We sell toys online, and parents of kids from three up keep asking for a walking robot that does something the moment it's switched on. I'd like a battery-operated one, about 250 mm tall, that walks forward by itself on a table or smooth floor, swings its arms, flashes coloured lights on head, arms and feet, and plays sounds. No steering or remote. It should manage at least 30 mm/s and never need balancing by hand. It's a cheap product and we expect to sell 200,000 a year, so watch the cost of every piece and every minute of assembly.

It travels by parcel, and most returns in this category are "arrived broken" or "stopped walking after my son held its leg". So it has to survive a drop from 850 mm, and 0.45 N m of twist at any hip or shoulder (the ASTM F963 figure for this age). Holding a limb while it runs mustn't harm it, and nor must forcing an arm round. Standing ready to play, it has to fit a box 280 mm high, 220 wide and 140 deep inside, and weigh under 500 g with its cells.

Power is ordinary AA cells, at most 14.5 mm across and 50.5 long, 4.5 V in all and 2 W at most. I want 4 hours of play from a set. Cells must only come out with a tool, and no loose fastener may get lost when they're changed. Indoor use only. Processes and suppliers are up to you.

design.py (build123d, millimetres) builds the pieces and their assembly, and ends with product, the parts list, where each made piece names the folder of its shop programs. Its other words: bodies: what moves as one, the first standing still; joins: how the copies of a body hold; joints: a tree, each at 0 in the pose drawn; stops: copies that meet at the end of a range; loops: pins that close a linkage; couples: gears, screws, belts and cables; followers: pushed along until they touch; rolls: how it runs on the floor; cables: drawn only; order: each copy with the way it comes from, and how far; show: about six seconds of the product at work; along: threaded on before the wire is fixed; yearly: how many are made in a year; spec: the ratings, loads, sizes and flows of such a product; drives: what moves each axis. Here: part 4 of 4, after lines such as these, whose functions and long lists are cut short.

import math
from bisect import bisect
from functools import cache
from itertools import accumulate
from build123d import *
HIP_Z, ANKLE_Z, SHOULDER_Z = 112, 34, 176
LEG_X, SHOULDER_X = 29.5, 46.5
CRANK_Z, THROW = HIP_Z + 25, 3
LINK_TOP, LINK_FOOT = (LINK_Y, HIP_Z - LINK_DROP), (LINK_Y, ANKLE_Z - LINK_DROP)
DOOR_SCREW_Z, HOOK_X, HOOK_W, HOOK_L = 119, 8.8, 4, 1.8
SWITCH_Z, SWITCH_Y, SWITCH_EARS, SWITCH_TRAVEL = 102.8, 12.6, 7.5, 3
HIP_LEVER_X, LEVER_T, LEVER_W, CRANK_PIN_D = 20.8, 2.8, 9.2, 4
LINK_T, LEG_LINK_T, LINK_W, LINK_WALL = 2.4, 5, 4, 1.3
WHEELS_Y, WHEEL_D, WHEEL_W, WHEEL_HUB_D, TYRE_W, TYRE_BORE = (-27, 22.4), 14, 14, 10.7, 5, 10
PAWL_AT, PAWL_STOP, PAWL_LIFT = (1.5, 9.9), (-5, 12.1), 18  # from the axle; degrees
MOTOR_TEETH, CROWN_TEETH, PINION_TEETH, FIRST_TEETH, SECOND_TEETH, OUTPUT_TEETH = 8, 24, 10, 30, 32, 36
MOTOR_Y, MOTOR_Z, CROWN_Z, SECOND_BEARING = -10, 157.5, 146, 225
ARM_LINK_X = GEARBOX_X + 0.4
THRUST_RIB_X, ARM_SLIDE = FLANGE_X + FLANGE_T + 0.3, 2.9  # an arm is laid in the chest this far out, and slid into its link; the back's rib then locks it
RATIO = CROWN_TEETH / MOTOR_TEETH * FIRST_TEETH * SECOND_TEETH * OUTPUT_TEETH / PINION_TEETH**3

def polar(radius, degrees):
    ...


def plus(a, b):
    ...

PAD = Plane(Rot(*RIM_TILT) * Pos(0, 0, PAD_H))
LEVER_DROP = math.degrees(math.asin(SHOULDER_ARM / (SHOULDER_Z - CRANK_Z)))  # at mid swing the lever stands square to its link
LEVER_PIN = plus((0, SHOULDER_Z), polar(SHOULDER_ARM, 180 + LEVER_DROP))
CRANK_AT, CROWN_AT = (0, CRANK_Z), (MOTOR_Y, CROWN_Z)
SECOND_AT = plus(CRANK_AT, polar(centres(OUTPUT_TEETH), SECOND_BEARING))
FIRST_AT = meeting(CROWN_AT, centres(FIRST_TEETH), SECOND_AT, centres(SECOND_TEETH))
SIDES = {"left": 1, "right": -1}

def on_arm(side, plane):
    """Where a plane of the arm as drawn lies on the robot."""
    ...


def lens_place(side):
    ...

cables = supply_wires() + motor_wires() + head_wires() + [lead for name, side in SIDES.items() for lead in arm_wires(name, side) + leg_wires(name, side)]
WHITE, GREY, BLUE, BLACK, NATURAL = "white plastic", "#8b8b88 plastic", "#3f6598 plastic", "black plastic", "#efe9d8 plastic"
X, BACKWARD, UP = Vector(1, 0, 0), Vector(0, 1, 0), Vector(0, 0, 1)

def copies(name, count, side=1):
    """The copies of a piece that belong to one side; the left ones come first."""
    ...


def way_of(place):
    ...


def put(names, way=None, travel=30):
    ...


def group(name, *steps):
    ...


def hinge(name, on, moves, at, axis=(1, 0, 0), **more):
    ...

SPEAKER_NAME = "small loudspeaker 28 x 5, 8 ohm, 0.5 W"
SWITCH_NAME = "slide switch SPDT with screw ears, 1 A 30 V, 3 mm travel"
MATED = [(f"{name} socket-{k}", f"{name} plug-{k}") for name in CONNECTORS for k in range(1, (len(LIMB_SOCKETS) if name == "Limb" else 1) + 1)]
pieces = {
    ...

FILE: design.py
    "Speaker gasket": {"bought": SPEAKER_NAME, "material": "grey board", "finish": "grey", "grams": 0.08},
    "Speaker terminals": {"bought": SPEAKER_NAME, "material": "epoxy board with solder pads", "finish": "green", "grams": 0.03},
    "Slide switch": {"bought": SWITCH_NAME, "material": "zinc steel", "finish": "zinc steel", "grams": 1},
    "Switch slider": {"bought": SWITCH_NAME, "material": "pom", "finish": BLACK, "grams": 0.1},
}

bodies = {"body": ["Torso front-1"], "slider": ["Switch slider-1"], "rotor": ["Motor shaft-1", "Motor pinion-1"], "crown": ["Crown gear-1"],
          "first gear": ["Compound gear-1"], "crank": ["Crankshaft-1", "Output gear-1", "Left crank-1", "Right crank-1"],
          "second gear": ["Clutch wheel-1", "Clutch pinion-1", "Clutch spring-1"]}  # these turn as one, and part only when the clutch slips
joints = [
    hinge("crank", "body", "crank", (0, *CRANK_AT)),
    hinge("second gear", "body", "second gear", (0, *SECOND_AT)),
    hinge("first gear", "body", "first gear", (-4, *FIRST_AT)),
    hinge("crown", "body", "crown", (-4, *CROWN_AT)),
    hinge("rotor", "body", "rotor", (0, MOTOR_Y, MOTOR_Z), (0, 0, 1)),
    {"name": "switch", "type": "slide", "on": "body", "moves": "slider", "at": [0, SWITCH_Y, SWITCH_Z], "axis": [1, 0, 0], "range": [0, SWITCH_TRAVEL], "holds_by": ["Slide switch-1", "Switch slider-1"]},
]
couples = [
    {"follows": "second gear", "drive": "crank", "ratio": -OUTPUT_TEETH / PINION_TEETH, "between": ["Clutch pinion-1", "Output gear-1"]},
    {"follows": "first gear", "drive": "second gear", "ratio": -SECOND_TEETH / PINION_TEETH, "between": ["Compound gear-1", "Clutch wheel-1"]},
    {"follows": "crown", "drive": "first gear", "ratio": -FIRST_TEETH / PINION_TEETH, "between": ["Crown gear-1", "Compound gear-1"]},
    {"follows": "rotor", "drive": "crown", "ratio": CROWN_TEETH / MOTOR_TEETH, "between": ["Motor pinion-1", "Crown gear-1"]},
]
joins = [[a + "-1", b + "-1", how] for a, b, how in (
    ("Chest plate", "Torso front", "glue"), ("Chest panel", "Chest plate", "glue"), ("Pelvis trim", "Torso front", "glue"), ("Back plate", "Torso back", "glue"),
    ("Back pelvis trim", "Torso back", "glue"), ("Crest insert", "Helmet front", "glue"), ("Goggle lens", "Face plate", "glue"), ("Eye lamp board", "Helmet front", "glue"),
    ("Speaker gasket", "Helmet back", "glue"), ("Forearm cap", "Right outer arm", "glue"), ("Motor pinion", "Motor shaft", "press"), ("Output gear", "Crankshaft", "press"),
    ("Left crank", "Crankshaft", "press"), ("Right crank", "Crankshaft", "press"), *((shaft, f"{side} gearbox half", "press") for shaft in ("Hip shaft", "Link shaft") for side in ("Left", "Right")))]
joins += [[copy, "Torso back-1", "stake"] for name in ("Bridge contact", "End contact") for copy in copies(name, 2)]
joins += [join for socket, plug in MATED for join in ([socket, "Main board-1", "solder"], [plug, socket, "press"])]
joins += [["Contact spring-1", "End contact-1", "solder"], ["Contact spring-2", "Bridge contact-2", "solder"], ["Contact spring-3", "Bridge contact-1", "solder"]]
loops, followers, stops, wheels, limbs = [], [], [], [], []

for name, side in SIDES.items():
    title, n, out, x = name.title(), (3 - side) // 2, X * side, side * LEG_X
    shoulder_board, cannon_board, lens = ("Red lamp board-1", "Blue lamp board-1", "Dish lens-1") if side > 0 else ("Green lamp board-1", "Red lamp board-2", "Cone lens-1")
    outer_shell, inner_shell, toe = f"{title} outer arm-1", f"{title} inner arm-1", f"{title} toe lamp board-1"
    cap = ["Forearm cap-1"] * (side < 0)
    bodies |= {
        f"{name} leg": [f"{title} outer leg-1", f"{title} inner leg-1", f"Hip lever-{n}", f"Hip cap-{n}", f"Ankle pin-{n}", *copies("Leg screw", 3, side)],
        f"{name} foot": [f"Foot-{n}", f"Sole-{n}", f"Toe lens-{n}", f"Link pin-{n}", toe, *copies("Sole screw", 2, side), *copies("Wheel pin", 4, side)],
        f"{name} leg link": [f"Leg link-{n}"],
        f"{name} arm link": [f"Arm link-{n}"],
        f"{name} arm": [outer_shell, inner_shell, f"Shoulder journal-{n}", f"Shoulder lever-{n}", f"Clamp plate-{n}", f"Shoulder rim-{n}", f"Shoulder reflector-{n}", f"Shoulder dome-{n}", shoulder_board, cannon_board, lens, *cap,
                        *copies("Arm screw", 3, side), *copies("Lever screw", 2, side), *copies("Rim screw", 2, side)],  # lever and journal part only when the detent clicks
    }
    link_x = side * (ARM_LINK_X + LINK_T / 2)
    joints += [
        hinge(f"{name} hip", "body", f"{name} leg", (x, 0, HIP_Z), range=[-6.9, 6.9]),
        hinge(f"{name} ankle", f"{name} leg", f"{name} foot", (x, 0, ANKLE_Z), range=[-6.9, 6.9]),
        hinge(f"{name} leg link", "body", f"{name} leg link", (x, *LINK_TOP), range=[-6.9, 6.9]),
        hinge(f"{name} shoulder", "body", f"{name} arm", (side * 28, 0, SHOULDER_Z), range=[-13, 12]),
        hinge(f"{name} arm link", "crank", f"{name} arm link", (link_x, *plus(CRANK_AT, polar(side * THROW, LEVER_DROP)))),
    ]
    loops += [
        {"between": [f"{name} leg", "crank"], "type": "slot", "at": [side * (HIP_LEVER_X + LEVER_T / 2), 0, CRANK_Z + side * THROW], "axis": [1, 0, 0], "along": [0, 0, 1]},
        {"between": [f"{name} leg link", f"{name} foot"], "at": [x, *LINK_FOOT], "axis": [1, 0, 0]},
        {"between": [f"{name} arm link", f"{name} arm"], "at": [link_x, *LEVER_PIN], "axis": [1, 0, 0]},
    ]
    joins += [[f"Hip cap-{n}", f"{title} outer leg-1", "glue"], [f"Link pin-{n}", f"Foot-{n}", "press"], [f"Ear LED-{n}", f"Ear lens-{n}", "glue"],
              *[[copy, f"Shoulder rim-{n}", "glue"] for copy in (f"Shoulder dome-{n}", f"Shoulder reflector-{n}", shoulder_board)], [cannon_board, lens, "glue"], [toe, f"Sole-{n}", "glue"]]
    rollers = []
    for k, (end, y) in enumerate(zip(("front", "rear"), WHEELS_Y), 2 * n - 1):
        roller, catch, tyres = f"{name} {end} wheel", f"{name} {end} pawl", [f"Tyre-{2 * k - 1}", f"Tyre-{2 * k}"]
        axle, pivot = f"Wheel pin-{2 * k - 1}", f"Wheel pin-{2 * k}"
        bodies |= {roller: [f"Ratchet wheel-{k}", *tyres], catch: [f"Pawl-{k}"]}
        joints += [hinge(roller, f"{name} foot", roller, (x, y, WHEEL_D / 2)), hinge(catch, f"{name} foot", catch, (x, *plus((y, WHEEL_D / 2), PAWL_AT)), range=[-PAWL_LIFT, 1])]
        stops.append({"joint": catch, "at": -PAWL_LIFT, "between": [f"Pawl-{k}", f"Foot-{n}"]})
        followers.append({"joint": catch, "between": [f"Pawl-{k}", f"Ratchet wheel-{k}"], "toward": 1})
        wheels.append([roller, tyres[0]])
        joins += [[copy, f"Ratchet wheel-{k}", "press"] for copy in tyres]  # stretched on by 7%
        joins += [[pin, f"Sole-{n}", "press"] for pin in (axle, pivot)]
        limbs.append(group(roller, put(f"Ratchet wheel-{k}"), put(tyres[0], X, 10), put(tyres[1], -X, 10)))
        rollers += [put("@" + roller, -UP, 20), put(axle, X, 22), put(f"Pawl-{k}", UP, 15), put(pivot, X, 22)]
    normal, pad, ahead = way_of(on_arm(side, Plane.XY)), way_of(on_arm(side, PAD)), way_of(lens_place(side))
    limbs += [
        group(f"{name} foot upper", put(f"Foot-{n}"), put(f"Leg link-{n}", UP, 15), put(f"Link pin-{n}", out, 30)),
        group(f"{name} foot", put(f"Sole-{n}"), *rollers, put(toe, UP, 15), put(f"Toe lens-{n}", UP, 20), put(f"@{name} foot upper", UP, 30), put(copies("Sole screw", 2, side), -UP)),
        group(f"{name} leg", put(f"{title} inner leg-1"), put(f"Hip lever-{n}", out, 15), put(f"Ankle pin-{n}", out, 35), put(f"@{name} foot", out, 50),
              put(f"{title} outer leg-1", out, 40), put(copies("Leg screw", 3, side), -out)),
        group(f"{name} cannon", put(lens), put(cannon_board, -ahead, 20)),
        group(f"{name} inner arm", put(inner_shell), put(f"Shoulder journal-{n}", -out, 15), put(f"Clamp plate-{n}", normal, 25), put(copies("Lever screw", 2, side), out, 25),
              put(f"Shoulder lever-{n}", -out, 10)),
        group(f"{name} arm", put(outer_shell), put(f"Shoulder rim-{n}", pad, 15), put(copies("Rim screw", 2, side), -pad, 25), put(f"Shoulder reflector-{n}", pad, 12),
              put(shoulder_board, pad, 12), put(f"Shoulder dome-{n}", pad, 20), *[put(copy, normal, 12) for copy in cap], put(f"@{name} cannon", -normal, 55), put(f"@{name} inner arm", -normal, 45),
              put(copies("Arm screw", 3, side), -normal)),
        group(f"{name} crank", put(f"{title} crank-1"), put(f"Arm link-{n}", -out, 22), *[put("Crankshaft-1", X, 22)] * (side < 0)),
        group(f"{name} ear", put(f"Ear lens-{n}"), put(f"Ear LED-{n}", -out, 10)),
    ]

# Each lead is soldered to its lamp board, speaker, motor or contact and laid in before its shells are closed; the steps show only its plug
order = limbs + [
    group("motor", put(["Motor-1", "Motor shaft-1"]), put("Motor pinion-1", -UP, 12)),
    group("works", put("Right gearbox half-1"), put("@right crank", -X, 35), put(copies("Gear pin", 3), X), put("Compound gear-1", X), put("Crown gear-1", X),
          *[put(copy, X) for copy in ("Clutch washer-1", "Clutch spring-1", "Clutch wheel-1", "Clutch pinion-1")], put("Output gear-1", X), put("Clutch washer-2", X), put("@motor", X),
          put(["Hip shaft-1", "Link shaft-1"], X, 50), put("Left gearbox half-1", X, 45), put(copies("Gearbox screw", 3), -X), put("@left crank", X, 15),
          *[put(copy, X * side, travel) for n, (name, side) in enumerate(SIDES.items(), 1)
            for copy, travel in ((f"@{name} leg", 45), (f"Hip washer-{n}", 15), (f"Hip screw-{n}", 20), (f"Hip cap-{n}", 15))]),
    group("face", put("Face plate-1"), put("Goggle lens-1", BACKWARD, 20)),
    group("helmet back", put("Helmet back-1"), put([f"Speaker {part}-1" for part in ("basket", "cone", "gasket", "terminals")], -BACKWARD)),
    group("head", put("Helmet front-1"), put("Crest insert-1", -BACKWARD, 15), put("Eye lamp board-1", -BACKWARD, 15), put("@face", -BACKWARD, 20), put(copies("Face screw", 2), BACKWARD),
          put(["@left ear", "@right ear"], BACKWARD, 20), put("@helmet back", BACKWARD), put(copies("Helmet screw", 3), BACKWARD, 35)),
    group("minus contact", put("End contact-1"), put("Contact spring-1", UP, 8)),
    group("upper bridge", put("Bridge contact-2"), put("Contact spring-2", -UP, 8)),
    group("lower bridge", put("Bridge contact-1"), put("Contact spring-3", UP, 8)),
    group("back", put("Torso back-1"), put(["Back plate-1", "Back pelvis trim-1"], BACKWARD, 35), put(["@minus contact", "@upper bridge", "@lower bridge", "End contact-2"], BACKWARD),
          put(["Slide switch-1", "Switch slider-1"], -BACKWARD), put(copies("Switch screw", 2), -BACKWARD)),
    group("main board", put("Main board-1"), put([socket for socket, plug in MATED], BACKWARD, 10)),
    put("Torso front-1"), put(["Chest plate-1", "Pelvis trim-1"], -BACKWARD, 40), put("Chest panel-1", -BACKWARD, 20), put("Chest centre-1", -BACKWARD, 15),
    put("Hexagonal boss-1", -BACKWARD, 15), put("Buckle-1", -BACKWARD, 15), put([*copies("Chest screw", 2), "Buckle screw-1"], BACKWARD, 40),
    put("@main board", BACKWARD), put(copies("Board screw", 2), BACKWARD, 35), put("@works", BACKWARD, 90), put("@head", BACKWARD, 60),
    *[{"put": [f"@{name} arm"], "path": [[side * ARM_SLIDE, 0, 0], [0, 100, 0]]} for name, side in SIDES.items()],
    put([plug for socket, plug in MATED], BACKWARD, 50), put("@back", BACKWARD, 50),
    put(copies("Torso screw", 6), BACKWARD, 50), put(copies("Cell", 3), BACKWARD, 20),
    {"put": ["Battery door-1"], "path": [[0, 0, -HOOK_L - 0.2], [0, 10, 0]]}, put("Door screw-1", BACKWARD, 15), put("Door screw clip-1", -UP, 8),
]

product = {
    "name": "Battery-operated walking toy robot",
    "yearly": 200000,
    "pieces": pieces,
    "bodies": bodies,
    "joins": joins,
    "joints": joints,
    "stops": stops,
    "loops": loops,
    "couples": couples,
    "followers": followers,
    # On 4.5 V the motor gives 0.7 mN m at its best, and the four meshes pass 0.7 of it. The clutch sets the peak.
    "drives": [{"joint": "crank", "by": ["Motor-1", "Motor shaft-1"], "rated": round(0.0007 * 0.7 * RATIO, 3), "peak": 0.08, "speed": 420, "brake": False}],
    "rolls": {"along": [0, -1, 0], "wheels": wheels},
    "cables": cables,
    "order": order,
    "show": [{"light": True, "seconds": 0.8}, {"move": {"crank": 2160, "roll": 200}, "seconds": 5.2, "steady": True}],
    "spec": {"size": [198, None, 250], "grams": 370, "volts": 4.5, "watts": 2, "run_hours": 4, "use": "toy", "drop_mm": 850,
             "loads": [{"joint": f"{name} {joint}", "newton_metres": 0.45} for name in SIDES for joint in ("hip", "shoulder")]},  # ASTM F963's torque for toys from three years
}
